We need a crawler drill rig for our anchor and micropile customers. They work on rough benches cut into slopes, barely wider than the machine, in mud and grout. The rig can't turn on its tracks to aim, so it has to drill straight ahead or square to one side, at any angle from level to upright. The front of one track may stand on ground 300 mm higher than the other, and the rig has to climb a 20 degree ramp by itself. It goes by ordinary low loader, so 2.5 m wide at most and no more than 15 t with oil and fuel in.

For the drilling I want 78 kN of feed and pull-back, and 24 kNm at the spindle for casing, with 30 rpm available. It must be able to strike the rods as well as turn them. The rods are 114 mm by 3 m with 3 1/2 inch API regular threads, each added in one stroke. Casing up to 180 mm must drop in from above. The joints have to be held and broken by machine, not by men with chain wrenches. It should hold a 500 kg string clear of the hole, and lift 10 kN on a hook, as there's seldom a crane. Air comes from a towed compressor through a 2 inch hose, normally at 12 bar and never over 25. The driller must stand clear and still see the hole, and be able to stop everything both there and where he drives.

We'll build about 20 a year, and I'd like each to cost us under $250,000. We're a steel fabricating and welding shop. Our laser stops at 25 mm plate, and there's no money for casting patterns or moulds.

**Design reasoning**

**What the bench and the hole ask**

Three cases size this rig: 78 kN along a line well off the mast's beam, 24 kNm at the spindle, and the whole mast lying out to one side. I budget 12.5 t for the rig, plus 0.8 t for 615 l of oil and 330 l of fuel. That is 13.3 t, or 130 kN.

The first choice is how to aim. An upper body that turns like an excavator's would let one joint do it. But the power pack ends 2.83 m behind the centre and is 2.1 m wide, so its corner would sweep a 3.0 m radius into the slope. I keep the pack still and let only the front move: the boom swings 25 degrees each way, and the mast turns on its own slewing ring, 95 degrees right and 15 left. The engine and tanks at the back then balance the mast, and no dead ballast eats into the 15 t.

**Tracks that follow the ground**

A rigid undercarriage would stand on three corners. Each track frame instead rocks 15 degrees on a cross axle. The front idler is 1.555 m ahead of it, so it rises 1.555 x sin 15 = 0.40 m. With half the rig on that idler the rocking cylinder needs 65 x 1.555 = 101 kNm; it gives 113 at its peak.

Tracks 400 wide on an 1800 gauge make 2200 overall. The ramp asks 130 x sin 20 = 44 kN, and about 13 more for rolling. Two bought final drives give 2 x 13 / 0.26 = 100 kN. In a skid turn one track's pull, 54 kN, can act sideways at the idler: 54 x 1.555 = 84 kNm, or 209 MPa in the 160 mm stub axle. Two front stabilisers (61 / 1.03 = 59 kN each) and two rear jacks (80 kN each) steady the rig for drilling.

**Reaching from level to upright**

The boom is 1580 long and lifts 60 degrees. The mast starts 18.5 degrees nose-down from the boom and tilts 132 further, so it stands upright at 18.5 + 132 - 60 = 90.5. With the boom at its top the tilt pin is 2.10 m up. The drawn-back mast then clears the ground by 0.24 m, and slides down until its shoe bears.

The lift cylinder raises the boom by pulling: 385 kN at 280 bar on a least lever of 0.418 m gives 161 kNm, against an estimated need of 140. For mast tilt I estimate 74 kNm of the 76 rated, and for mast swing 75 of 78. These margins are thin and still to be tested. Boom swing on a 15 degree side slope needs about 46 x sin 15 x 2 = 24 kNm of 35. The slide cylinder presses the shoe on the wall with up to 133 kN, as far as the rig's grip allows.

Lying across, the mast puts an estimated 76 kNm on the boom's end pins. Their two bronze bushes stand 190 between centres and are 100 long on a 120 pin: 76 / 0.19 = 400 kN, or 33 MPa.

**3850 mm of feed**

A plain feed cylinder would be over 4 m long closed and about 8 m open, longer than the mast. I use a roller chain: it pulls the carriage above the beam and returns inside it. The 315 cm3 motor with a 10:1 gear gives 10.5 kNm at 210 bar; on the wheel's 114 mm radius that is 92 kN before losses. The chain must be warranted to break at 320 kN, as the standard asks only 222. A spring brake holds the hanging string.

The mast is a 200 x 200 x 10 hollow section. The drill line lies 560 above its middle, so 92 kN bends it with 52 kNm, or 119 MPa. Flat bar welded on makes the rails. Machining 5 m rails is not for this shop or this price, so the bronze guides are set to the rail as welded: a spacer with wide holes, and a shim that can be changed as the strips wear.

**Turning and striking together**

One big motor would need its own gearbox for a second speed. Four 1900 Nm motors round a bull gear can be joined in parallel, or in series for half the torque at twice the speed. They give 4 x 1900 x 46 / 14 = 25.0 kNm before gear losses. At 30 rpm they take 248 l/min, which at 210 bar is 87 kW. Hence two pumps of 150 l/min limited to 95 kW, on a 106 kW diesel.

If the shank were fixed in the gear, the hammer would beat on the bearings. It slides 10 mm in a spline instead, between the hammer's damper and a thrust ring in front. Its narrowest neck, 93 mm, sees 152 MPa at 24 kNm, and the steps ahead of it are blended.

**Holding the joint**

Two clamps stand at the mast's foot. Their plates and bearing rings together leave 201 open at the top, so 180 mm casing drops in. The rear clamp rocks 25 degrees: its cylinder pushes 141 kN on at least 0.38 m, which is 53 kNm. Each jaw can push 266 kN on a 60 mm pin, which bends at 316 MPa. Rods are run with the motors in series, so their joints see about 12 kNm.

**Plate, pins and bought parts**

At 20 a year, steel castings would need patterns we can't pay for. Most of the structure is S355 plate up to 25 mm, laser-cut and welded; the thicker pieces are flame-cut. Pin holes are bored in line after welding, as weld shrinkage would put them out. Bosses are turned. Pins are 42CrMo4, hardened and ground; a flat on the head lies against a welded stop, but a set screw holds the long tilt pin. Gears are hobbed and case hardened. Panels and hoods are laser-cut sheet, with slats tabbed and welded behind their windows. The gear case is cut from plate, and its dowel holes are reamed through the bolted-up set.

Engine, pumps, cylinders, track parts, slewing ring, hammer, motors, winch and valves are bought.

**Hoses, stops and the driller's place**

Hoses run along the boom and hang in free loops past the swing and slide; those for the head go through a drag chain. Air passes a flushing valve worked from the desk. An oiler stands by for a down-hole hammer; at 25 bar its 6 mm shell sees 2.5 x 194 / 6 = 81 MPa.

The drilling desk sits on an arm that swings out 90 degrees, and the travel levers are over the rear platform. Either stop button opens one relay loop, which stops the engine and unloads all three valve banks.

**Building and servicing it**

The frames are welded and painted first. Tracks go on the axle, then the pack with its panels, the valves and the tanks go on the chassis. Post, boom, positioner and cradle follow. The mast is built up and shimmed on trestles, then lowered on to the cradle and bolted down; hoses and filling come last. Cocks shut the suction lines for pump work, and lids open both tanks for cleaning.

**Check against the brief**

The changes called for below aren't drawn in the model that follows, and its release waits for all of them.

- Width 2.5 m: met, 2.2 m. Mass 15 t: 13.3 t by my budget, to be weighed.
- Feed 78 kN: pulling upright also lifts the head and its carriage, some 1 t, so losses must stay under 5%. An orbital motor alone loses about a tenth: 92 x 0.9 - 10 = 73 kN, a miss. It must be a size larger, and mast, chain and slide cylinder reckoned again for its pull; to be tested. Pushing needs hold too: level, a grip of 78 / 130 = 0.6; upright, 78 x 3.9 = 304 kNm about the rear jacks, where a weight centred on the tracks gives 221. Ground anchors must be added.
- Torque 24 kNm: only with gear losses under 4%; I rate it at 22.9 continuous, which falls short, so the bull gear must have 50 teeth instead of 46, in a case to suit: 22.9 x 50 / 46 = 24.9. To be tested. 30 rpm: met with the hammer off, but at full torque it takes 87 of the 95 kW before hose losses and, with that gear, 248 x 50 / 46 = 270 of the 300 l/min before leakage, so that pairing is to be tested; with the hammer on, 22 x 46 / 50 = 20, or 40 at half torque.
- Striking the rods: provided by the hammer; the shank's life is to be tested.
- 3 m rods in one stroke: met, 3850. Their thread: missed, drawn parallel at 6 mm pitch; it must be cut to API. Casing 180: met, 201.
- Holding and breaking joints: 53 kNm is there, but the jaws slip first: they hold a rod with 2 x 266 / cos 30 x 0.057 = 35 kNm times the teeth's grip, which is to be tested. Joints tighter than that need larger jaw cylinders.
- Level to upright, and square to one side: the travel is there, to the right only; the thin cylinder margins are to be tested.
- 300 mm under the front of one track: the travel is there, 400; the rocking cylinder's force, 101 kNm of 113, is to be tested. Ramp: pull met, 57 of 100 kN; stability, there and with the mast across, to be worked out and tested.
- Mud and grout: the guides still lack wipers, which they need.
- 500 kg string: met, 15 of 78 kN with the head. 10 kN hook: missed, 10 x 0.116 = 1.16 kNm and the sheave's loss against the winch's 1.15, so it needs a stronger one; the hook itself is still to be chosen.
- Air at 25 bar: the oiler's shell stress is low, but its ends are still to be reckoned and S355 is not a vessel grade, so its approval is open. Its pressure parts must be of vessel steel, and it stays uncoupled until it's approved.
- Both stops: met for engine and hydraulics; the towed compressor isn't in the loop. The loop must stop it too, through a plug-in lead, and the flushing valve must spring shut and vent when the oil pressure goes. The driller's view is to be tried. Swung out, his desk reaches 2.7 m from the middle, beyond a narrow bench; that calls for a remote control.
- Cost: not costed; it must be priced before release. Plate instead of castings, unmachined rails and bought drives serve it.

Weak spots that stay open: straight ahead, level holes lie only between about 2.8 and 3.3 m up, because the lowered mast meets its transport rest, which must fold away. A limiter lets the boom swing left of centre only while the mast is nearly lengthwise. With the boom level, the right stabiliser grazes the slewing table as it rises, so an interlock must have the boom lifted 2 degrees first. The rod fork stands about 3.6 m high in transport and has to be unbolted; so that nobody climbs up there, it must fold instead, with a latch worked from the ground. The head's hoses still reach about 3.25 m, which asks for a low deck, still to be agreed with the buyer. No step yet breaks the cut edges of plates and grating before painting. One must be added: every edge that hands or legs can reach is to be ground round.

design.py (build123d, millimetres) builds the pieces and their assembly, and ends with product, the parts list, where each made piece names the folder of its shop programs. Its other words: bodies: what moves as one, the first standing still; joins: how the copies of a body hold; joints: a tree, each at 0 in the pose drawn; stops: copies that meet at the end of a range; loops: pins that close a linkage; couples: gears, screws, belts and cables; cables: drawn only; order: each copy with the way it comes from, and how far; show: about six seconds of the product at work; slings: cloth or cord fast to two bodies; digs: goes into the ground; in_place: wound, tied or threaded where it sits; carries: the load of its use; yearly: how many are made in a year; spec: the ratings, loads, sizes and flows of such a product; drives: what moves each axis; tools: tool points with their payload; tolerances: datums, sizes and fits that matter, by piece. Part 1 of 9:

FILE: design.py
"""HD110 tracked hydraulic drilling rig. x runs forward, y to the left, z up; the origin lies on the ground between the tracks."""
import math
from collections import namedtuple
from functools import cache

from build123d import *


RIGHT, LEFT = -1, 1
SIDES = (RIGHT, LEFT)
PITCH = {3: 0.5, 4: 0.7, 6: 1, 8: 1.25, 10: 1.5, 12: 1.75, 16: 2, 20: 2.5, 24: 3}  # ISO metric coarse
CLEAR = {6: 6.6, 8: 9, 10: 11, 12: 13.5, 16: 17.5, 20: 22, 24: 26}  # ISO 273 medium
RIVET_NUT = {6: 9, 8: 11}  # their holes; they grip 0.5 to 3
LOCK_NUT = {8: (13, 6.8, 12.2, 9.2), 12: (18, 10.8, 16.9, 14.4)}  # ISO 7040: across flats, height of the hexagon, collar, whole height
G_HALF, G_THREE_QUARTER, G_TWO = (20.96, 1.814), (26.44, 1.814), (59.61, 2.309)  # ISO 228 pipe threads: diameter and pitch
PIN_PLAY, PRESS, WELD_GAP = 0.25, 0.09, 0.3
HEAVY, THICK, MEDIUM = 25, 20, 15  # structural plate
SKIN = 2  # panels
BUSH_WALL, BUSH_LENGTH, BUSH_FLANGE, FEED_NIPPLE_Z = 7.5, 45, 4.5, 30
PIN_HEAD, CAP, RELIEF = 12, 10, 3
PIN_FLAT, PIN_STOP = 2, (20, 60)  # a flat on each pin's head, this far off the shank, lies against a welded stop, so that the pin stands still in its fork
MAIN_PIN, MAIN_BOSS, LONG_BUSH = 120, 180, 100  # both ends of the boom take the mast's overhang, 76 kN m, as a couple on two bushes
NIPPLE, NIPPLE_TAP, GREASE_HOLE = 10, 8, 6  # the thread of a grease nipple and its depth

# Undercarriage
TRACK_Y, SHOE_WIDTH, SHOES = 900, 400, 42
SPROCKET, IDLER, CARRIER = (-1080, 335), (1085, 360), (-350, 535)
WHEEL_R, RAIL_DEPTH, ROLLER_R = 260, 40, 65  # pitch radius; pin line to rail; roller tread
ROLLER_Z, ROLLER_X = 165, [-640 + 268 * k for k in range(6)]
FRAME_HALF, FRAME_Z, FRAME_X = 130, (215, 440), (-740, 830)
AXLE, AXLE_HALF = (-470, 328), 745
AXLE_TUBE, AXLE_D, AXLE_COLLAR, AXLE_FILLET, PIVOT_SLEEVE = (194, 25), 160, 40, 6, 205  # for a track's whole pull, 54 kN, sideways at the idler
ROCK_TOP, ROCK_FOOT, ROCK_Y, ROCK_EYE = (-20, 1080), (230, 310), 625, 84  # oscillation cylinder
ROCK_STUB, TENSIONER_X = 130, 520
LASHING_X, SHIELD_X, SHIELD_Z, SHIELD_BOLTS = -480, (100, 700), 100, [(170, 0), (430, 0)]  # the lashing eye; the oscillation cylinder's guard
NOSE_X, NOSE_TOP, SLOT_X, SLOT_HALF = (700, 1200), 545, 930, 35  # the frame rises over the idler's slot
DRIVE_R, DRIVE_ROOT = 200, 110  # the drive plate's radius, and half its height at the bulkhead

# Chassis
CHASSIS_IN, CHASSIS_OUT = 335, 360
DECK_Z, DECK_X, DECK_HALF = 800, (-1775, -385), 657
PEDESTAL_X, PEDESTAL_TOP = -360, 1460
JACK_X, JACK_Y, JACK_Z, JACK_FOOT_Z, JACK_STROKE = -1700, 870, 500, 285, 400
LEG_PIVOT, LEG_Y, LEG_CHEEK = (560, 340), 435, 510
LEG_LUG, LEG_FOOT, LEG_BASE = (300, 250), (1030, -180), (-60, 600)  # lug and foot from the pivot
ARM_PIVOT, ARM_Z = (-280, 920), 1140  # folded, the console clears the rocked track and the raised stabiliser
HITCH_X = -2940

# Power pack, tank and fittings
PACK_X, PACK_HALF, PACK_Z = (-2830, -1780), 1050, (620, 1770)
EAVE_Z, BEVEL = 1620, 30  # the roof's edges lean in by 30 degrees
PACK_TUBE, FLOOR, SILL, WAIST_Z = 60, 6, 120, 1505
DOOR_POSTS = (-100, 505)
SLAT_LEAN, SLAT_LAP, SLAT_TAB, SLAT_NOTCH = 50, 12, 16, 3  # louvres: slats lean in from the panel; a folded tab at each end is welded behind the edge of its window
ENGINE_X, CRANK_Z, BEARER_Z = -2250, 980, 746
TANK_X, TANK_TOP, TANK_BEVEL, HOOD_X = (-1720, -830), 1650, 125, (-826, -420)
OILER, OILER_D, SHELF_Z = (-1020, -880, 1245), 400, 990
PLATFORM_X, PLATFORM_Y, PLATFORM_Z, RAIL_D = -3525, (305, 915), 730, 32

# Boom
SWING_X, KING_Z, KING_GAP = -110, (400, 1300), 110  # king pins
BOOM_FOOT, BOOM_LENGTH, BOOM_HALF, BOOM_DEPTH = (250, 730), 1580, 130, 115
FORK_IN, FORK_OUT = 150, 175  # the forks of swing post and positioner
POST_X = (-10, 190)  # the back and the front of the swing post
SWING_BASE, SWING_LUG, SWING_Z = (-950, -240), (SWING_X, -260), 690
LIFT_BASE, LIFT_LUG = (85, 1205), (1170, 275)  # the lug from the boom's foot
TILT_BASE, TILT_LUG, TILT_Y, TILT_EYE = (260, 55), (-358, 38), 255, 90  # on the boom; on the positioner

# Mast: x along the drill line and z square to it, from the tilt pin
MAST_PITCH, DRILL_Z = 18.5, 1185
TABLE_Z, RING_Z, CRADLE_Z, CRADLE_X, CRADLE_HALF = 150, 180, 250, (-2350, 330), 120
SLEW_BASE, SLEW_LUG, SLEW_Z, CLEVIS = (-1900, -430), (-350, -415), 325, 84
SLIDE_BASE, SLIDE_LUG, SLIDE_Z = -1230, -3800, 395
BEAM, BEAM_Z, BEAM_X = 200, 625, (-4690, 470)
RAIL_W, RAIL_T, RAIL_EDGE, PAD_LIP, PAD_PLAY, PAD_LENGTH = 90, 20, 150, 10, 0.5, 250
MAST_ENDS = (-5220, 780)
CHAIN_PITCH, CHAIN_TEETH, CHAIN_SPAN, FEED_IDLER = 50.8, 14, 108, (620, 705)  # ANSI 160H
CARRIAGE_X, FEED_RANGE, SEAT_Z = (-3850, -2850), (-600, 3250), 945
TRAY_X, TRAY_Y, TRAY_Z, LOOP_X, LOOP_R, DUCT = (-4330, -1965), -492.5, 632, -4377, 305, 410
UPPER_DUCT_X = -3790
JIB_SHEAVE, WINCH, JIB_HALF, FORK_AT = (-5476, 1135), (-5420, 420), 70, (-5375, 1050)

# Drill head
CASE_X, COVER, CASE_RING, CASE_SIZE, CASE_CORNER = -3230, 60, 100, (560, 380), 100
MODULE, BULL_TEETH, PINION_TEETH, SHIFT, BACKLASH = 6, 46, 14, 0.3, 0.3
SPLINE_TEETH, SHANK_SPLINE, SHANK_D, FLOAT = 26, 4, 120, 10  # the shank slides in the bull gear, and bears on the hammer's damper: blows and recoil pass the bearings by
SPINDLE_NOSE, ROD_D, ROD_LENGTH = -2690, 114.3, 3000

# Clamps
CLAMP_X, CLAMP_GAP, CLAMP_HALF, CLAMP_TOP, THROAT_R, JOURNAL_R = (851, 1077), 150, 520, 110, 160, 200
JAW_PIN_Y, JAW_BACK, JAW_STROKE, JAW_GRIP = 455, 215, 135, 111.7  # the jaws' cylinders
CLAMP_PIN = 60  # the pins of the jaws and the breakout cylinder carry the whole thrust across the gap between the plates
BREAK_BASE, BREAK_LUG = (-380, 440), (-380, 915)

PAIR = 13.75  # half the distance between the two hoses of a drive

Louvres = namedtuple("Louvres", "x0 x1 y0 count pitch wide", defaults=[34, 45])
Ram = namedtuple("Ram", "bore rod closed stroke pin base_eye rod_eye head valve valve_x neck", defaults=[300, 0, 95, 0])  # valve: degrees round the barrel; valve_x: from the base eye; neck: room for a wide fork
ROCK_RAM = Ram(110, 60, 628, 352, 80, ROCK_EYE, ROCK_EYE, valve=180)
LEG_RAM = Ram(120, 63, 630, 335, 60, 149, 79)
SWING_RAM = Ram(125, 63, 720, 240, 60, CLEVIS - 1, CLEVIS - 1, valve=180)
LIFT_RAM = Ram(160, 90, 835, 525, 80, 2 * FORK_IN - 1, 2 * (BOOM_HALF - THICK) - 1, valve=180)
TILT_RAM = Ram(140, 63, 995, 665, 80, TILT_EYE, TILT_EYE)
SLEW_RAM = Ram(140, 70, 1450, 905, 80, CLEVIS - 1, CLEVIS - 1, 160, neck=20)
SLIDE_RAM = Ram(100, 63, 1470, 1150, 60, 199, CLEVIS - 1, valve=90, valve_x=1235)
BREAK_RAM = Ram(80, 45, 470, 200, CLAMP_PIN, CLAMP_GAP - 1, CLAMP_GAP - 1, valve=180)


# ---------------------------------------------------------------- places
FLIP = Rot(180, 0, 0)
BOOM = Pos(BOOM_FOOT[0], 0, BOOM_FOOT[1])
MAST = BOOM * Pos(BOOM_LENGTH, 0, 0) * Rot(0, MAST_PITCH, 0)
PIN_NIPPLE = Pos(0, 0, -PIN_HEAD) * FLIP


def side(y, x=0, z=0):
    """A piece stood on edge, seen from the right; its thickness runs from y to the right."""
    return Pos(x, y, z) * Rot(90, 0, 0)


def level(z, x=0, y=0):
    return Pos(x, y, z)


def flank(s, y, t, centre=0):
    """The same for a plate that lies y to y + t from the centre, on side s."""
    return side(centre + s * y + (t if s == LEFT else 0))


def outward(s, y, at):
    """z points away from the middle, on side s."""
    return Pos(at[0], s * y, at[1]) * Rot(-90 * s, 0, 0)


def cross(x, y=0, z=0):
    """A piece that stands across the rig; its thickness runs forward from x."""
    return Pos(x, y, z) * Plane.YZ.location


def aft(x, y=0, z=0):
    """A piece that faces the rear."""
    return Plane((x, y, z), x_dir=(0, -1, 0), z_dir=(-1, 0, 0)).location


def aim(a, b, pin=(0, 1, 0)):
    """At a, with x toward b and y along the pin."""
    way = (Vector(b) - Vector(a)).normalized()
    return Plane(a, x_dir=way, z_dir=way.cross(Vector(pin))).location


def spot(place, x=0, y=0, z=0):
    return (place * Pos(x, y, z)).position


def xz(at, y=0):
    return (at[0], y, at[1])


def grid(xs, ys):
    return [(x, y) for x in xs for y in ys]


def polar(r, angle, centre=(0, 0)):
    return (centre[0] + r * math.cos(math.radians(angle)), centre[1] + r * math.sin(math.radians(angle)))


def circle_of(count, pcd, start=0, centre=(0, 0)):
    return [polar(pcd / 2, start + 360 * k / count, centre) for k in range(count)]


def mirrored(*half):
    """An outline that is symmetric about x = 0, from its right half."""
    return [*half, *((-p[0], *p[1:]) for p in reversed(half))]


def over(place, points, z):
    """Screws whose heads bear on the face at z."""
    return [place * Pos(x, y, z) for x, y in points]


def under(place, points, z=0):
    return [place * Pos(x, y, z) * FLIP for x, y in points]


def spread(piece, places):
    return [place * piece for place in places]


# ---------------------------------------------------------------- sketches and features
def outline(*corners):
    """A polygon; a third number rounds that corner."""
    points = [c[:2] for c in corners]
    if sum(a[0] * b[1] - b[0] * a[1] for a, b in zip(points, points[1:] + points[:1])) < 0:
        points.reverse()
    with BuildSketch() as sketch:
        Polygon(*points, align=None)
        for x, y, r in (c for c in corners if len(c) > 2):
            fillet(sketch.vertices().sort_by_distance((x, y, 0))[0], r)
    return sketch.sketch


def rect(x0, x1, y0, y1, r=0):
    with BuildSketch() as sketch:
        with Locations(((x0 + x1) / 2, (y0 + y1) / 2)):
            RectangleRounded(abs(x1 - x0), abs(y1 - y0), r) if r else Rectangle(abs(x1 - x0), abs(y1 - y0))
    return sketch.sketch


def around(*wheels):
    """A closed line laid anticlockwise round circles (x, y, r) and corners (x, y)."""
    wheels = [(*w, 0)[:3] for w in wheels]
    pairs = list(zip(wheels, wheels[1:] + wheels[:1]))
    normals = [math.degrees(math.atan2(b[1] - a[1], b[0] - a[0]) - math.acos((a[2] - b[2]) / math.dist(a[:2], b[:2]))) for a, b in pairs]
    edges = []
    for k, (a, b) in enumerate(pairs):
        if a[2]:
            wrap = (normals[k] - normals[k - 1]) % 360
            edges.append(Edge.make_three_point_arc(*(polar(a[2], normals[k - 1] + wrap * f, a) for f in (0, 0.5, 1))))
        edges.append(Edge.make_line(polar(a[2], normals[k], a), polar(b[2], normals[k], b)))
    return Wire(edges)


def lug(*wheels):
    return Face(around(*wheels))


def disc(d, at=(0, 0)):
    return Face(Wire.make_circle(d / 2, Plane((*at, 0))))


def window(sketch, t):
    extrude(sketch, t, mode=Mode.SUBTRACT)


def holes(d, points, depth=None, on=Plane.XY):
    """Through holes, or holes of that depth into the face on the plane."""
    with Locations(*(on.location * Pos(*p) for p in points)):
        if depth:
            Cylinder(d / 2, depth, align=(Align.CENTER, Align.CENTER, Align.MAX), mode=Mode.SUBTRACT)
        else:
            Cylinder(d / 2, 2000, mode=Mode.SUBTRACT)


def blind_taps(d, points, depth, on):
    """Blind threads, with the core hole three pitches deeper."""
    holes(d, points, depth, on)
    holes(round(d - PITCH[d], 1), points, depth + 3 * PITCH[d], on)


def grease_way(place, depth):
    """A nipple's thread in the face at that place, and its core hole drilled on."""
    holes(NIPPLE, [(0, 0)], NIPPLE_TAP, Plane(place))
    holes(NIPPLE - PITCH[NIPPLE], [(0, 0)], depth, Plane(place))


def on_top(y, x=0, z=0):
    """The place of a nipple in the face that looks to +y."""
    return Pos(x, y, z) * Rot(-90, 0, 0)


def face_at(x=None, y=None, z=None, looks=1):
    """The plane of a face that looks along an axis (or against it); its points are the other two coordinates, the first of them mirrored where it looks to -x, +y or -z."""
    if x is not None:
        return Plane((x, 0, 0), x_dir=(0, looks, 0), z_dir=(looks, 0, 0))
    if y is not None:
        return Plane((0, y, 0), x_dir=(-looks, 0, 0), z_dir=(0, looks, 0))
    return Plane((0, 0, z), x_dir=(looks, 0, 0), z_dir=(0, 0, looks))


def turned(*profile, mode=Mode.ADD, on=Location()):
    """A solid of revolution from its (radius, z) corners."""
    revolve(on * Plane.XZ.location * outline(*profile), Axis.Z.located(on), mode=mode)


def sleeve(outer, inner, length, edge=1):
    """A turned ring with chamfered edges."""
    r, b = outer / 2, inner / 2
    turned((b + edge, 0), (r - edge, 0), (r, edge), (r, length - edge), (r - edge, length), (b + edge, length), (b, length - edge), (b, edge))


def box_tube(w, h, wall, length):
    """EN 10219 hollow section along z."""
    extrude(rect(-w / 2, w / 2, -h / 2, h / 2, 2 * wall), length)
    window(rect(wall - w / 2, w / 2 - wall, wall - h / 2, h / 2 - wall, wall), length)


def round_tube(d, wall, length):
    extrude(disc(d), length)
    window(disc(d - 2 * wall), length)


def mitre(x, z, angle, keep):
    """A saw cut through the line at x and z, rising along x by that angle."""
    split(bisect_by=Plane((x, 0, z), z_dir=(-math.sin(math.radians(angle)), 0, math.cos(math.radians(angle)))), keep=keep)


def folded(t, x0, x1, *path):
    """Sheet folded along x. The path (y, z) is one of its faces, and the metal lies to the left of it; bends have an inner radius of 1.5 t."""
    ways = [math.degrees(math.atan2(b[1] - a[1], b[0] - a[0])) for a, b in zip(path, path[1:])]
    near, far = [], []
    for p, before, after in zip(path, ways[:1] + ways, ways + ways[-1:]):
        turn = (after - before + 180) % 360 - 180
        q = polar(t / math.cos(math.radians(turn / 2)), before + turn / 2 + 90, p)
        near.append((*p, (2.5 if turn > 0 else 1.5) * t) if turn else p)
        far.append((*q, (1.5 if turn > 0 else 2.5) * t) if turn else q)
    extrude(cross(x0) * outline(*near, *reversed(far)), x1 - x0)


def slat(field):
    with BuildPart() as part:
        half = (field.x1 - field.x0) / 2
        folded(SKIN, -half - SLAT_LAP, half + SLAT_LAP, polar(field.wide, -SLAT_LEAN), (0, 0), (-SLAT_TAB, 0))
        extrude(Rot(-SLAT_LEAN, 0, 0) * rect(-half, half, -2 * SLAT_TAB, SLAT_NOTCH), 2 * SLAT_TAB, both=True, mode=Mode.SUBTRACT)
    return part.part


def slats(place, field):
    """Behind a panel that lies on z = 0."""
    return [place * Pos((field.x0 + field.x1) / 2, field.y0 + k * field.pitch) for k in range(field.count)]


def louvre_window(field, corner=0):
    x0, x1, y0, y1 = field.x0, field.x1, field.y0, field.y0 + field.count * field.pitch
    left = [(x0 + corner, y1), (x0, y1 - corner), (x0, y0 + corner), (x0 + corner, y0)] if corner else [(x0, y1), (x0, y0)]
    window(outline(*((*p, 4) for p in (*left, (x1, y0), (x1, y1)))), SKIN)


def block(x0, x1, y0, y1, z0, z1, r=0, mode=Mode.ADD):
    extrude(Pos(0, 0, z0) * rect(x0, x1, y0, y1, r), z1 - z0, mode=mode)


def drum(d, a, b, mode=Mode.ADD):
    """A cylinder from point a to point b."""
    way = Vector(b) - Vector(a)
    with Locations(Plane(a, z_dir=way).location):
        Cylinder(d / 2, way.length, align=(Align.CENTER, Align.CENTER, Align.MIN), mode=mode)


def pipe(d, wall, r, *points):
    """A bent tube through the corner points."""
    with BuildLine() as path:
        FilletPolyline(*points, radius=r)
    start = Plane(points[0], z_dir=Vector(points[1]) - Vector(points[0])).location
    sweep(start * Face(Wire.make_circle(d / 2), [Wire.make_circle(d / 2 - wall)]), path.wire())


def threads(d, points, z0, z1, on=Plane.XY, male=False, pitch=None):
    """The threads of a bought part."""
    return [{"male": male, "d": d, "pitch": pitch or PITCH[d], "from": spot(on.location, x, y, z0), "to": spot(on.location, x, y, z1)} for x, y in points]


# ---------------------------------------------------------------- families of pieces
@cache
def bolt(d, length):
    """ISO 4017, class 10.9, set with thread locker."""
    flats, high = {8: (13, 5.3), 10: (16, 6.4), 12: (18, 7.5), 16: (24, 10), 20: (30, 12.5), 24: (36, 15)}[d]
    with BuildPart() as part:
        with BuildSketch():
            RegularPolygon(flats / 2, 6, major_radius=False)
        extrude(amount=high)
        extrude(disc(d), -length)
    return part.part


@cache
def button(d, length):
    """ISO 7380, or the pan head of ISO 7045 under M6."""
    head, high = {3: (5.6, 2.4), 4: (8, 3.1), 6: (10.5, 3.3)}[d]
    with BuildPart() as part:
        turned((0, -length), (d / 2, -length), (d / 2, 0), (head / 2, 0), (head / 2, high * 0.4), (head / 4, high), (0, high))
    return part.part


@cache
def cap_screw(d, length):
    """ISO 4762, class 12.9."""
    with BuildPart() as part:
        turned((0, -length), (d / 2, -length), (d / 2, 0), (0.75 * d, 0), (0.75 * d, d), (0, d))
    return part.part


def nut(d, flats, high, turn=0):
    with BuildPart() as part:
        with BuildSketch():
            RegularPolygon(flats / 2, 6, major_radius=False, rotation=turn)
        extrude(amount=high)
        holes(d, [(0, 0)])
    return part.part


def rivet_nut(d):
    """Flush-headed, before its shank is upset; z = 0 is the face of the sheet."""
    r = RIVET_NUT[d] / 2
    with BuildPart() as part:
        turned((d / 2, -d - 8), (r - 0.6, -d - 8), (r, -d - 7), (r, 0), (d / 2 + 0.2, 0), (d / 2 + 0.2, -5), (d / 2, -5))
    return part.part


def lock_nut(d):
    flats, hexagon, collar, high = LOCK_NUT[d]
    with BuildPart() as part:
        add(nut(d, flats, hexagon))
        turned((d / 2, hexagon), (collar / 2, hexagon), (collar / 2, high - 1), (collar / 2 - 1, high), (d / 2, high))
    return part.part


@cache
def make_grease_nipple():
    with BuildPart() as part:
        turned((0, -5.5), (NIPPLE / 2, -5.5), (NIPPLE / 2, 0), (3.5, 3), (2.4, 5.5), (3.25, 7.5), (2.2, 9.5), (0, 9.5))
        with BuildSketch():
            RegularPolygon(5.5, 6, major_radius=False)
        extrude(amount=3)
    return part.part


def pin(d, length, greased=0, flat=True):
    """A headed pin with a flat toward x, tapped for the bolt of its cap; greased: where a nipple in its head feeds the room between two bushes."""
    r, head = (d - PIN_PLAY) / 2, d / 2 + 10
    with BuildPart() as part:
        turned((0, -PIN_HEAD), (head - 2, -PIN_HEAD), (head, 2 - PIN_HEAD), (head, 0), (r - 0.5, 0), (r - 0.5, RELIEF), (r, RELIEF), (r, length - 3), (r - 1.5, length), (0, length))
        blind_taps(16, [(0, 0)], 30, face_at(z=length))
        if flat:
            block(d / 2 + PIN_FLAT, head, -head, head, -PIN_HEAD, 0, mode=Mode.SUBTRACT)
        if greased:
            grease_way(PIN_NIPPLE, PIN_HEAD + greased + GREASE_HOLE / 2)
            drum(GREASE_HOLE, (0, 0, greased), (0, r, greased), Mode.SUBTRACT)
    return part.part


def make_pin_stop():
    with BuildPart() as part:
        extrude(rect(0, PIN_STOP[0], -PIN_STOP[1] / 2, PIN_STOP[1] / 2), PIN_HEAD)
    return part.part


def cap(d):
    with BuildPart() as part:
        extrude(disc(d + 20), CAP)
        holes(CLEAR[16], [(0, 0)])
    return part.part


def bush(d, length=BUSH_LENGTH, mouth=1, fed=False):
    """A flanged bush; z = 0 is the face of its boss. fed: it has a hole under the nipple of a short boss."""
    r, seat, rim = d / 2, d / 2 + BUSH_WALL + PRESS / 2, d / 2 + 17.5
    with BuildPart() as part:
        turned((r + 1, -length), (seat - 1, -length), (seat, 2 - length), (seat, 0), (rim, 0), (rim, BUSH_FLANGE), (r + mouth, BUSH_FLANGE), (r, BUSH_FLANGE - mouth), (r, 1 - length))
        if fed:
            drum(GREASE_HOLE, (0, 0, -FEED_NIPPLE_Z), (0, -d, -FEED_NIPPLE_Z), Mode.SUBTRACT)
    return part.part


def stub(body, length, d, journal, taper=0):
    """A pin that is welded in: its body below z = 0, its journal above."""
    b, r = body / 2, (d - PIN_PLAY) / 2
    shoulder = [(b, -taper), (r + 10, 0)] if taper else [(b, 0)]
    with BuildPart() as part:
        turned((0, -length), (b - 2, -length), (b, 2 - length), *shoulder, (r - 0.5, 0), (r - 0.5, RELIEF), (r, RELIEF), (r, journal - 3), (r - 1.5, journal), (0, journal))
        blind_taps(16, [(0, 0)], 30, face_at(z=journal))
    return part.part


def eye_r(ram):
    return ram.pin / 2 + 25


def barrel_r(ram):
    return ram.bore / 2 + (15 if ram.bore > 140 else 10)


def barrel_end(ram):
    return min(ram.closed - eye_r(ram) - 30, eye_r(ram) + ram.stroke + ram.head)


def port(ram):
    """The top of a cylinder's counterbalance valve, with z pointing away from the barrel."""
    return Rot(-ram.valve, 0, 0) * Pos(eye_r(ram) + ram.neck + ram.valve_x, 0, barrel_r(ram) + 35)


def ram_barrel(ram):
    """Along x from the base pin. The valve sits on the port at one end, and a steel pipe joins it to the port at the other."""
    start, end, r = eye_r(ram) - 5 + ram.neck, barrel_end(ram), barrel_r(ram)
    far = Pos(end - 62 if ram.valve_x < end / 2 else start + 55, 0) * Rot(-ram.valve, 0, 0) * level(r + 14)
    with BuildPart() as part:
        turned((0, 0), (ram.pin / 2, 0), (ram.pin / 2, start), (max(r - 25, ram.pin / 2), start + 12), (r, start + 35), (r, end - 45), (r + 3, end - 45), (r + 3, end - 6), (r - 6, end), (0, end), on=Rot(0, 90, 0))
        drum(2 * eye_r(ram), (0, -ram.base_eye / 2, 0), (0, ram.base_eye / 2, 0))
        extrude(port(ram) * rect(-40, 40, -30, 30, 5), -43)
        extrude(far * level(12) * rect(-14, 14, -14, 14, 3), -32)
        drum(16, spot(port(ram), z=-21), spot(far))
        drum(ram.bore, (start + 45, 0, 0), (start + 95 + ram.stroke, 0, 0), Mode.SUBTRACT)
        drum(ram.rod + 0.2, (start + 50, 0, 0), (end, 0, 0), Mode.SUBTRACT)
        holes(ram.pin, [(0, 0)], on=Plane.XZ)
    return part.part


def ram_rod(ram):
    """Along x from the rod's pin toward its piston."""
    tail = ram.closed - eye_r(ram) - 40 - ram.neck
    with BuildPart() as part:
        drum(2 * eye_r(ram), (0, -ram.rod_eye / 2, 0), (0, ram.rod_eye / 2, 0))
        drum(ram.rod, (0, 0, 0), (tail, 0, 0))
        drum(ram.bore - 0.2, (tail - 50, 0, 0), (tail, 0, 0))
        holes(ram.pin, [(0, 0)], on=Plane.XZ)
    return part.part


def chain_wheel(teeth, pitch_r, seat_r, tip_r, t):
    """Its first tooth gap lies on x."""
    extrude(disc(2 * tip_r), t)
    gap = lug((pitch_r, 0, seat_r), (pitch_r + 40, 0, seat_r + 19.5))
    for k in range(teeth):
        window(Rot(0, 0, 360 * k / teeth) * gap, t)


def spline_bore(module):
    return module * (SPLINE_TEETH - 1.4)


def spline(module, play=0.2, tip=1.15):
    """The corners of an involute spline as it is broached, with a gap on x; tip in modules."""
    r, a = module * SPLINE_TEETH / 2, math.radians(20)
    base, start = r * math.cos(a), spline_bore(module) / 2
    half = lambda q: math.degrees((module * math.pi / 4 + play) / r + math.tan(a) - a - math.sqrt((q / base) ** 2 - 1) + math.acos(base / q))
    flank = [(start - 0.5, half(start)), *((q, half(q)) for q in (r - module / 4, r + module / 2, r + tip * module))]
    return [polar(q, 360 * k / SPLINE_TEETH + s * angle) for k in range(SPLINE_TEETH) for s in (-1, 1) for q, angle in flank[::-s]]


def gear(teeth, shift, module=MODULE):
    """An involute wheel of 20 degrees as its hob leaves it, with a tooth on x."""
    r, a = module * teeth / 2, math.radians(20)
    base, tip, deep = r * math.cos(a), r + module * (1 + shift), module * (1.25 - shift)
    half = (module * (math.pi / 2 + 2 * shift * math.tan(a)) - BACKLASH) / 2
    flank_at = lambda q: (q, half / r + math.tan(a) - a - math.sqrt((q / base) ** 2 - 1) + math.acos(base / q))
    corner, root = 0.2 * module, []  # the radius at the hob's tip
    for s in ((deep - corner) / math.tan(a) * k / 6 for k in range(7)):
        reach = 1 + corner / math.hypot(s, deep - corner)
        x, y = s * reach, r - (deep - corner) * reach
        root.append((math.hypot(x, y), (half + (deep - corner) * math.tan(a) + corner / math.cos(a) + s) / r - math.atan2(x, y)))
    start = max(root[-1][0], base)
    curves = [root, [root[-1], *(flank_at(start + (tip - start) * k / 6) for k in range(1, 7))]]
    edges = []
    for k in range(teeth):
        at = lambda p, s, n=k: polar(p[0], 360 * n / teeth + s * math.degrees(p[1]))
        edges += [Edge.make_spline([at(p, s) for p in curve]) for s in (-1, 1) for curve in curves]
        edges.append(Edge.make_three_point_arc(*(at(curves[1][-1], s) for s in (-1, 0, 1))))
        edges.append(Edge.make_three_point_arc(at(root[0], 1), at(root[0], 0, k + 0.5), at(root[0], -1, k + 1)))
    face = Face(Wire(edges))
    return face if face.normal_at().Z > 0 else -face

# ---------------------------------------------------------------- tracks
ROLLER_BOLTS = grid((-45, 45), (-104, 104))
DRIVE_BOLTS, SPROCKET_BOLTS = circle_of(8, 290, 22.5), circle_of(10, 362)
DRIVE_PLATE_IN = 95
PIVOT_NIPPLE, THRUST_BOLTS = on_top(PIVOT_SLEEVE / 2, z=150), circle_of(4, 100, 45)


def track_line(offset=0):
    """The line of the track's pins, or one that runs beside it."""
    r = ROLLER_R + RAIL_DEPTH + offset
    return around((*SPROCKET, WHEEL_R + offset), (ROLLER_X[0], ROLLER_Z, r), (ROLLER_X[-1], ROLLER_Z, r), (*IDLER, WHEEL_R + offset), (*CARRIER, r))


@cache
def track_pins():
    line = track_line()
    return [line.position_at(k / SHOES) for k in range(SHOES)]


def sprocket_place(s):
    """On the track's middle plane, with a tooth gap round the rearmost bush."""
    rear = min(track_pins(), key=lambda p: p.X)
    return outward(s, TRACK_Y, SPROCKET) * Rot(0, 0, -s * math.degrees(math.atan2(rear.Y - SPROCKET[1], rear.X - SPROCKET[0])))


def rollers(s):
    return [Pos(x, s * TRACK_Y, ROLLER_Z) for x in ROLLER_X]


def carrier(s):
    return Pos(*xz(CARRIER, s * TRACK_Y)) * FLIP


def drive_gussets(s):
    """Along the upper and the lower edge of the drive plate, on its inner face."""
    reach, y = FRAME_X[0] - THICK - SPROCKET[0], s * (TRACK_Y - DRIVE_PLATE_IN - HEAVY)
    normal = math.degrees(math.atan2(DRIVE_ROOT, reach) + math.acos(DRIVE_R / math.hypot(reach, DRIVE_ROOT)))
    starts = [(v, polar(DRIVE_R - 15, v * normal, SPROCKET)) for v in SIDES]
    return [aim(xz(start, y), xz(polar(1, v * (normal - 90), start), y), (0, -s, 0)) for v, start in starts]


def idler_guides(s):
    return [level(IDLER[1] + v * (SLOT_HALF + HEAVY / 2), 0, s * TRACK_Y + t * FRAME_HALF) * Rot(90 - 90 * t, 0, 0) * level(-HEAVY / 2) for t in SIDES for v in SIDES]


@cache
def make_track():
    with BuildPart() as part:
        pins = track_pins()
        strand = Face(track_line(24), [track_line(-RAIL_DEPTH)])
        for z in (-72, 40):
            extrude(Pos(0, 0, z) * strand, 32, dir=(0, 0, 1))
        shoe = outline((-67, -20), (67, -20), (67, -32), (60, -38), (56, -60), (46, -60), (41, -34), (10, -34), (5, -60), (-5, -60), (-10, -34), (-41, -34), (-46, -60), (-56, -60), (-60, -38), (-67, -32))
        links = [Pos((a + b) / 2) * Rot(0, 0, math.degrees(math.atan2(b.Y - a.Y, b.X - a.X))) for a, b in zip(pins, pins[1:] + pins[:1])]
        extrude([link * Pos(0, 0, -SHOE_WIDTH / 2) * shoe.face() for link in links], SHOE_WIDTH)
        with Locations(*pins):
            Cylinder(20, 166)
    return part.part


@cache
def make_sprocket():
    with BuildPart() as part:
        chain_wheel(23, WHEEL_R + 1.2, 21.2, WHEEL_R + 8, 35)
        holes(320.4, [(0, 0)])
        holes(CLEAR[16], SPROCKET_BOLTS)
    return part.part


def make_final_drive():
    """The fixed part: motor, flange and spindle."""
    with BuildPart() as part:
        turned((0, -300), (80, -300), (100, -270), (100, -130), (114.8, -125), (114.8, -DRIVE_PLATE_IN), (165, -DRIVE_PLATE_IN), (165, -75), (100, -75), (100, 110), (0, 110))
        block(-70, 70, -55, 55, -335, -295, r=10)
        holes(16, DRIVE_BOLTS)
    return part.part


def make_drive_hub():
    """The ring gear's drum, which carries the sprocket."""
    with BuildPart() as part:
        turned((100.1, -70), (160, -70), (160, -45), (200, -45), (200, -17.5), (160, -17.5), (160, 140), (150, 150), (120, 152), (110, 160), (0, 160), (0, 110.2), (100.1, 110.2))
        holes(16, SPROCKET_BOLTS)
        with Locations(*((x, y, 152) for x, y in circle_of(12, 272))):
            Cylinder(7, 10)
    return part.part


def make_idler_yoke():
    """Its slide blocks run in the slots of the track frame."""
    with BuildPart() as part:
        seat = TENSIONER_X - IDLER[0]
        block(seat - 30, seat + 30, -114.8, 114.8, -70, 70)
        turned((0, 0), *((r, 30 + 36 * k + z) for k in range(7) for r, z in ((50, 0), (72, 9), (72, 27))), (50, 285), (0, 285), on=Pos(seat, 0, 0) * Rot(0, 90, 0))
        block(-290, -255, -114.5, 114.5, -55, 55)
        for s in SIDES:
            block(-260, 70, s * 85, s * 114.5, -55, 55)
            block(-70, 70, s * 110, s * FRAME_HALF, -34.5, 34.5)
            holes(16, [(-s * seat, 0)], 30, face_at(y=s * 114.8, looks=s))
        drum(70, (0, -90, 0), (0, 90, 0))
    return part.part


def make_idler():
    with BuildPart() as part:
        tread = WHEEL_R - RAIL_DEPTH
        half = [(35.1, 84.5), (70, 84.5), (80, 30), (tread - 35, 30), (tread - 25, 70), (tread, 70), (tread, 30), (tread + 17, 24)]
        turned(*half, *((r, -z) for r, z in reversed(half)))
    return part.part


def make_roller_shaft():
    """Shaft and end collars."""
    with BuildPart() as part:
        drum(50, (0, -100, 0), (0, 100, 0))
        for s in SIDES:
            block(-60, 60, s * 90, s * 140, 0, 30)
            drum(59, (0, s * 90, 0), (0, s * 140, 0))
        holes(CLEAR[12], ROLLER_BOLTS)
    return part.part


def make_roller():
    with BuildPart() as part:
        half = [(25.1, 89.5), (76, 89.5), (76, 86), (ROLLER_R, 75), (ROLLER_R, 36), (50, 28)]
        turned(*half, *((r, -z) for r, z in reversed(half)), on=Rot(90, 0, 0))
    return part.part


def make_track_frame_side():
    """Deepened over the slot, where the idler's slide block pushes up."""
    with BuildPart() as part:
        nose, low, high = NOSE_X[1], IDLER[1] - SLOT_HALF, IDLER[1] + SLOT_HALF
        extrude(outline((FRAME_X[0], FRAME_Z[0]), (FRAME_X[1], FRAME_Z[0]), (nose, 275, 15), (nose, low), (SLOT_X, low, 15), (SLOT_X, high, 15), (nose, high),
                        (nose, 475, 15), (IDLER[0], NOSE_TOP, 80), (SLOT_X - 60, NOSE_TOP, 80), (NOSE_X[0], FRAME_Z[1]), (FRAME_X[0], FRAME_Z[1])), MEDIUM)
        holes(PIVOT_SLEEVE + WELD_GAP, [AXLE])
        holes(ROCK_STUB + WELD_GAP, [ROCK_FOOT])
        holes(CLEAR[16], [(TENSIONER_X, IDLER[1])])
    return part.part


def make_idler_guide():
    """Flanges the slot's edge against the idler's side thrust."""
    with BuildPart() as part:
        extrude(outline((NOSE_X[0], 0), (NOSE_X[1], 0), (NOSE_X[1], 40, 10), (SLOT_X - 80, 40), (NOSE_X[0], 10)), HEAVY)
    return part.part


def make_recoil_seat():
    # Takes the track's pull from the recoil spring
    with BuildPart() as part:
        extrude(rect(MEDIUM - FRAME_HALF, FRAME_HALF - MEDIUM, 250, FRAME_Z[1]), HEAVY)
    return part.part


def make_track_frame_top():
    with BuildPart() as part:
        extrude(rect(FRAME_X[0], NOSE_X[0], -FRAME_HALF, FRAME_HALF), 10)
        holes(40, [(AXLE[0], 0)])  # for the grease gun
    return part.part


def make_lashing_eye():
    with BuildPart() as part:
        extrude(lug((-60, 0), (60, 0), (0, 52, 50)), MEDIUM)
        holes(50, [(0, 52)])
    return part.part


def make_roller_rail():
    """The rollers are bolted to its underside."""
    with BuildPart() as part:
        extrude(rect(*FRAME_X, -14, 46), THICK)
        holes(12, [(x + dx, 0) for x in ROLLER_X for dx, y in ROLLER_BOLTS if y > 0])
    return part.part


def make_track_bulkhead():
    with BuildPart() as part:
        extrude(rect(-FRAME_HALF, FRAME_HALF, FRAME_Z[0] - THICK, FRAME_Z[1] + 10, 10), THICK)
    return part.part


def make_drive_plate():
    """The bolt ring of the final drive."""
    with BuildPart() as part:
        x = FRAME_X[0] - THICK
        extrude(lug((*SPROCKET, DRIVE_R), (x, SPROCKET[1] - DRIVE_ROOT), (x, SPROCKET[1] + DRIVE_ROOT)), HEAVY)
        holes(230, [SPROCKET])
        holes(CLEAR[16], [(SPROCKET[0] + u, SPROCKET[1] + v) for u, v in DRIVE_BOLTS])
    return part.part


def make_drive_gusset():
    # Stands on an edge of the drive plate, and runs past the bulkhead on to the frame's side
    with BuildPart() as part:
        step = FRAME_HALF - DRIVE_PLATE_IN - HEAVY
        extrude(level(-THICK / 2) * outline((-10, 0), (270, 0), (270, step), (450, step), (450, 25), (330, 90, 60), (150, 90, 60), (-10, 20)), THICK)
    return part.part


def make_carrier_block():
    with BuildPart() as part:
        high = CARRIER[1] - 30 - FRAME_Z[1] - 10
        block(-high / 2, high / 2, -HEAVY / 2, HEAVY / 2, -65, 65)
        blind_taps(12, grid((0,), (-45, 45)), 24, face_at(x=high / 2))
    return part.part


def make_pivot_sleeve():
    with BuildPart() as part:
        sleeve(PIVOT_SLEEVE, AXLE_D + 2 * BUSH_WALL, 300)
        grease_way(PIVOT_NIPPLE, 25)
    return part.part


def make_track_stub():
    """Carries the rod of the oscillation cylinder."""
    return stub(ROCK_STUB, TRACK_Y + FRAME_HALF - ROCK_Y - ROCK_EYE / 2 - 0.5, ROCK_RAM.pin, ROCK_EYE + 1, 30)


def make_bush_160():
    return bush(AXLE_D, LONG_BUSH, AXLE_FILLET)


def make_bush_120():
    return bush(MAIN_PIN, LONG_BUSH)


def make_bush_80():
    return bush(80)


def make_bush_60():
    return bush(60, fed=True)


def make_thrust_plate():
    """Keeps a track unit on its axle when it skids sideways."""
    with BuildPart() as part:
        extrude(disc(AXLE_D + 40), HEAVY)
        holes(CLEAR[20], THRUST_BOLTS)
    return part.part


def make_cap_120():
    return cap(MAIN_PIN)


def make_cap_80():
    return cap(80)


def make_cap_60():
    return cap(60)


def make_cap_40():
    return cap(40)


def make_oscillation_barrel():
    """With two bosses for its guard."""
    barrel = ram_barrel(ROCK_RAM)
    with BuildPart() as part:
        add(barrel)
        for x, y in SHIELD_BOLTS:
            drum(30, (x, y, barrel_r(ROCK_RAM) - 5), (x, y, SHIELD_Z - 4))
        holes(8, SHIELD_BOLTS, 20, face_at(z=SHIELD_Z - 4))
    return part.part


def make_cylinder_guard():
    """Keeps stones off the oscillation cylinder's rod."""
    with BuildPart() as part:
        r = barrel_r(ROCK_RAM)
        folded(4, *SHIELD_X, (r, SHIELD_Z - 30), (r, SHIELD_Z), (-r, SHIELD_Z), (-r, SHIELD_Z - 30))
        holes(CLEAR[8], SHIELD_BOLTS)
    return part.part


def make_oscillation_rod():
    return ram_rod(ROCK_RAM)


# ---------------------------------------------------------------- chassis
FLOOR_BOLTS = grid((-2400, -2100, -1850), (-395, 395))
OUTRIGGER_X, OUTRIGGER_BOLT, REAR_DECK_HALF = (ENGINE_X - 270, ENGINE_X + 270), 940, 430  # under the engine's mounts
OUTRIGGER_BOLTS = grid(OUTRIGGER_X, (-OUTRIGGER_BOLT, OUTRIGGER_BOLT))
TANK_BOLTS = grid((TANK_X[0] - 23, TANK_X[1] + 23), (-380, 380))
VALVE_Z, VALVE_BOLTS = (860, 1070, 1280), grid((-262, 262), (0,))

PORT_PITCH, PORT_X, PORT_Z = 55, 55, 102  # between sections, and between a section's two ports, one above the other; their middle, from the bank's foot
SECTIONS = [PORT_PITCH * (k - 3.5) for k in range(8)]
LIMITER, LIMITER_BOLTS = (-730, -170), grid((0,), (-72, 72))
JACK_BOLTS, JACK_BORE, JACK_BEAM = grid((-42, 42), (-65, 65)), 106, 150
HOOD_SCREWS = (HOOD_X[0] + 70, HOOD_X[1] - 50)
LEG_SPACERS = [(180, 330), (-215, 500)]
ARM_LOCK_R, ARM_STOP_R, ARM_STOP = 120, 175, 40
REAR_X, AIR_WAY = -2720, (-1330, 560)


def make_chassis_side():
    """Rear beam, deck support, boom pedestal and stabiliser lug in one plate."""
    with BuildPart() as part:
        rear, deck = PACK_Z[0] - THICK, DECK_Z - THICK
        extrude(outline((REAR_X, 450), (-2300, 450), (-1600, 330), (-900, 215), (AXLE[0], 190), (650, 240, 60), (650, 430, 60), (300, 470), (90, 620, 60), (90, 1120, 60), (-250, PEDESTAL_TOP), (DECK_X[1], PEDESTAL_TOP), (DECK_X[1], deck), (DECK_X[0], deck), (DECK_X[0], rear), (REAR_X, rear)), HEAVY)
        holes(AXLE_TUBE[0] + WELD_GAP, [AXLE])
        holes(ROCK_STUB + WELD_GAP, [ROCK_TOP])
        holes(60, [LEG_PIVOT, LEG_BASE])
        holes(150, [AIR_WAY, (-700, AIR_WAY[1])])  # hose ways
    return part.part


def make_pedestal_plate():
    """Carries the king pins in front and the valve banks behind."""
    with BuildPart() as part:
        extrude(outline((-CHASSIS_IN, KING_Z[0] + 20), (CHASSIS_IN, KING_Z[0] + 20), (CHASSIS_IN, PEDESTAL_TOP), (-CHASSIS_IN, PEDESTAL_TOP), (-CHASSIS_IN, SWING_Z + 90), (-115, SWING_Z + 90, 25), (-115, SWING_Z - 90, 25), (-CHASSIS_IN, SWING_Z - 90)), HEAVY)
        for z in VALVE_Z[1:]:
            window(rect(-290, 290, z + PORT_Z - 50, z + PORT_Z + 50, 35), HEAVY)
        holes(12, [(y, z + dz) for z in VALVE_Z for y, dz in VALVE_BOLTS])
    return part.part


def make_king_pin_plate():
    with BuildPart() as part:
        extrude(lug((PEDESTAL_X, -CHASSIS_IN), (PEDESTAL_X + 60, -CHASSIS_IN), (SWING_X, 0, 95), (PEDESTAL_X + 60, CHASSIS_IN), (PEDESTAL_X, CHASSIS_IN)), HEAVY)
        holes(80, [(SWING_X, 0)])
    return part.part


def make_chassis_web():
    """Takes the thrust of the swing cylinder."""
    with BuildPart() as part:
        extrude(rect(-CHASSIS_IN, CHASSIS_IN, 330, DECK_Z - THICK), HEAVY)
        window(rect(-80, 240, 430, 690, 60), HEAVY)
    return part.part


def make_swing_base_lug():
    with BuildPart() as part:
        x, y = SWING_BASE
        extrude(lug((x - 100, y - 85), (x, y, 56), (x - 100, y + 130)), HEAVY)
        holes(60, [SWING_BASE])
    return part.part


def make_cross_member():
    with BuildPart() as part:
        box_tube(JACK_BEAM, JACK_BEAM, 12, 2 * CHASSIS_IN)
    return part.part


def make_jack_beam():
    with BuildPart() as part:
        box_tube(JACK_BEAM, JACK_BEAM, 12, JACK_Y + 100 - CHASSIS_OUT)
        at = JACK_Y - CHASSIS_OUT
        holes(JACK_BORE, [(0, at)], on=Plane.XZ)
        holes(12, [(x, at + z) for x, z in JACK_BOLTS], 12, face_at(y=-JACK_BEAM / 2, looks=-1))
    return part.part


def make_rear_deck():
    """The power pack is bolted to it."""
    with BuildPart() as part:
        extrude(rect(REAR_X, DECK_X[0] - 15, -REAR_DECK_HALF, REAR_DECK_HALF, 20), THICK)
        holes(16, FLOOR_BOLTS)
        holes(36, [(x, y) for points in FLOOR_NUTS.values() for x, y in points if abs(y) < REAR_DECK_HALF])  # room for a socket on the nuts under the pack's floor
        holes(SUMP_HOLE, [SUMP_DRAIN])
    return part.part


def make_outrigger():
    # Carries the pack's floor and sill beyond the deck
    with BuildPart() as part:
        top, tip = PACK_Z[0], PACK_HALF - PACK_TUBE / 2
        extrude(outline((CHASSIS_OUT, top - 150), (tip, top - 25, 10), (tip, top), (REAR_DECK_HALF, top), (REAR_DECK_HALF, top - THICK), (CHASSIS_OUT, top - THICK)), THICK)
        blind_taps(12, [(-OUTRIGGER_BOLT, THICK / 2)], 22, face_at(y=top))
    return part.part


def make_tank_deck():
    with BuildPart() as part:
        extrude(rect(*DECK_X, -DECK_HALF, DECK_HALF), THICK)
        holes(12, TANK_BOLTS)
        holes(8, [(LIMITER[0] + x, LIMITER[1] + y) for x, y in LIMITER_BOLTS])
        holes(100, [SWING_BASE, (-720, 0)])  # for the swing cylinder's pin and hoses
        for s in SIDES:
            window(rect(-780, -470, s * 380, s * 610, 40), THICK)  # hose ways
            blind_taps(6, [(-s * x, THICK / 2) for x in HOOD_SCREWS], 14, face_at(y=s * DECK_HALF, looks=s))
    return part.part


def make_tail_plate():
    with BuildPart() as part:
        extrude(rect(-CHASSIS_OUT, CHASSIS_OUT, 440, PACK_Z[0] - 5, 15), THICK)
    return part.part


def make_hitch_jaw():
    with BuildPart() as part:
        extrude(lug((REAR_X - THICK, 130), (HITCH_X, 0, 60), (REAR_X - THICK, -130)), HEAVY)
        holes(42, [(HITCH_X, 0)])
    return part.part


def make_hitch_web():
    with BuildPart() as part:
        extrude(rect(-2850, REAR_X - THICK, 475, 585), HEAVY)
    return part.part


def make_hitch_pin():
    """A drop pin."""
    with BuildPart() as part:
        turned((0, -24), (26, -24), (30, -20), (30, 0), (20, 0), (20, 170), (15, 185), (0, 185))
    return part.part


def make_axle_tube():
    with BuildPart() as part:
        round_tube(*AXLE_TUBE, 2 * (AXLE_HALF - AXLE_COLLAR))
    return part.part


def make_stub_axle():
    """Its spigot centres it in the axle tube, and its collar is bevelled for a butt weld through the tube's wall."""
    r, collar, spigot = (AXLE_D - PIN_PLAY) / 2, AXLE_TUBE[0] / 2, (AXLE_TUBE[0] - WELD_GAP) / 2 - AXLE_TUBE[1]
    with BuildPart() as part:
        turned((0, -100), (spigot - 2, -100), (spigot, -98), (spigot, -AXLE_COLLAR), (spigot + 3, -AXLE_COLLAR), (collar, 15 - AXLE_COLLAR), (collar, 0), (r, 0, AXLE_FILLET), (r, 307), (r - 1.5, 310), (0, 310))
        blind_taps(20, THRUST_BOLTS, 40, face_at(z=310))
    return part.part


def make_chassis_stub():
    """Carries the barrel of the oscillation cylinder."""
    return stub(ROCK_STUB, ROCK_Y - ROCK_EYE / 2 - 0.5 - CHASSIS_IN, ROCK_RAM.pin, ROCK_EYE + 1, 50)


def make_leg_cheek():
    """The outer bearing of the stabiliser, and the prop of the oscillation cylinder's stub."""
    with BuildPart() as part:
        top = ROCK_TOP[1] + 100
        extrude(outline((-295, 420, 30), (100, 250), (650, 250, 60), (650, 430, 60), (300, 480), (85, 700, 100), (85, top, 90), (-115, top, 90), (-295, 590, 30)), THICK)
        holes(60, [LEG_PIVOT, LEG_BASE])
        holes(ROCK_STUB + WELD_GAP, [ROCK_TOP])
    return part.part


def make_leg_spacer():
    with BuildPart() as part:
        box_tube(100, 100, 10, LEG_CHEEK - CHASSIS_OUT)
    return part.part


def make_arm_bracket():
    """Carries the control arm."""
    with BuildPart() as part:
        x, y = ARM_PIVOT
        extrude(lug((x - 100, CHASSIS_OUT), (x + 100, CHASSIS_OUT), (x + 100, y - 60), (x, y, 95), (x - 100, y - 60)), HEAVY)
        holes(80, [ARM_PIVOT])
        holes(20.5, [polar(ARM_LOCK_R, -90, ARM_PIVOT)])
    return part.part


def make_jack_barrel():
    with BuildPart() as part:
        turned((0, 560), (45, 560), (52.5, 550), (52.5, 0), (56, 0), (56, -75), (35.1, -75), (35.1, -30), (45, -30), (45, 410), (0, 410))
        extrude(Pos(0, 0, -20) * Face(rect(-62, 62, -85, 85, 15).wire(), [Wire.make_circle(50)]), 20)
        holes(CLEAR[12], JACK_BOLTS)
    return part.part


def make_jack_rod():
    with BuildPart() as part:
        top = JACK_Z + 410 - JACK_FOOT_Z - 40
        turned((0, 0), (35, 0), (35, top - 40), (44.9, top - 40), (44.9, top), (0, top))
        holes(16, [(0, 0)], 35, face_at(z=0, looks=-1))
    return part.part


def make_jack_foot():
    with BuildPart() as part:
        turned((20, 0), (115, 0), (115, 14), (55, 26), (50, 55), (35.2, 55), (35.2, 40), (8.75, 40), (8.75, 18), (20, 18))
    return part.part


# ---------------------------------------------------------------- front stabilisers
FOOT_NIPPLE = on_top(60, z=90)
LEG_HALF, FOOT_Y, FOOT_WIDTH, FOOT_DROP = 55, 530, 300, 95
LEG_TOP = ((375, 252), (1020, -112))
LEG_BELLY = ((90, -97), (960, -238))


def leg(s):
    return Pos(*xz(LEG_PIVOT, s * LEG_Y))


def foot(s):
    return leg(s) * Pos(*xz(LEG_FOOT, s * (FOOT_Y + FOOT_WIDTH / 2 - LEG_Y)))
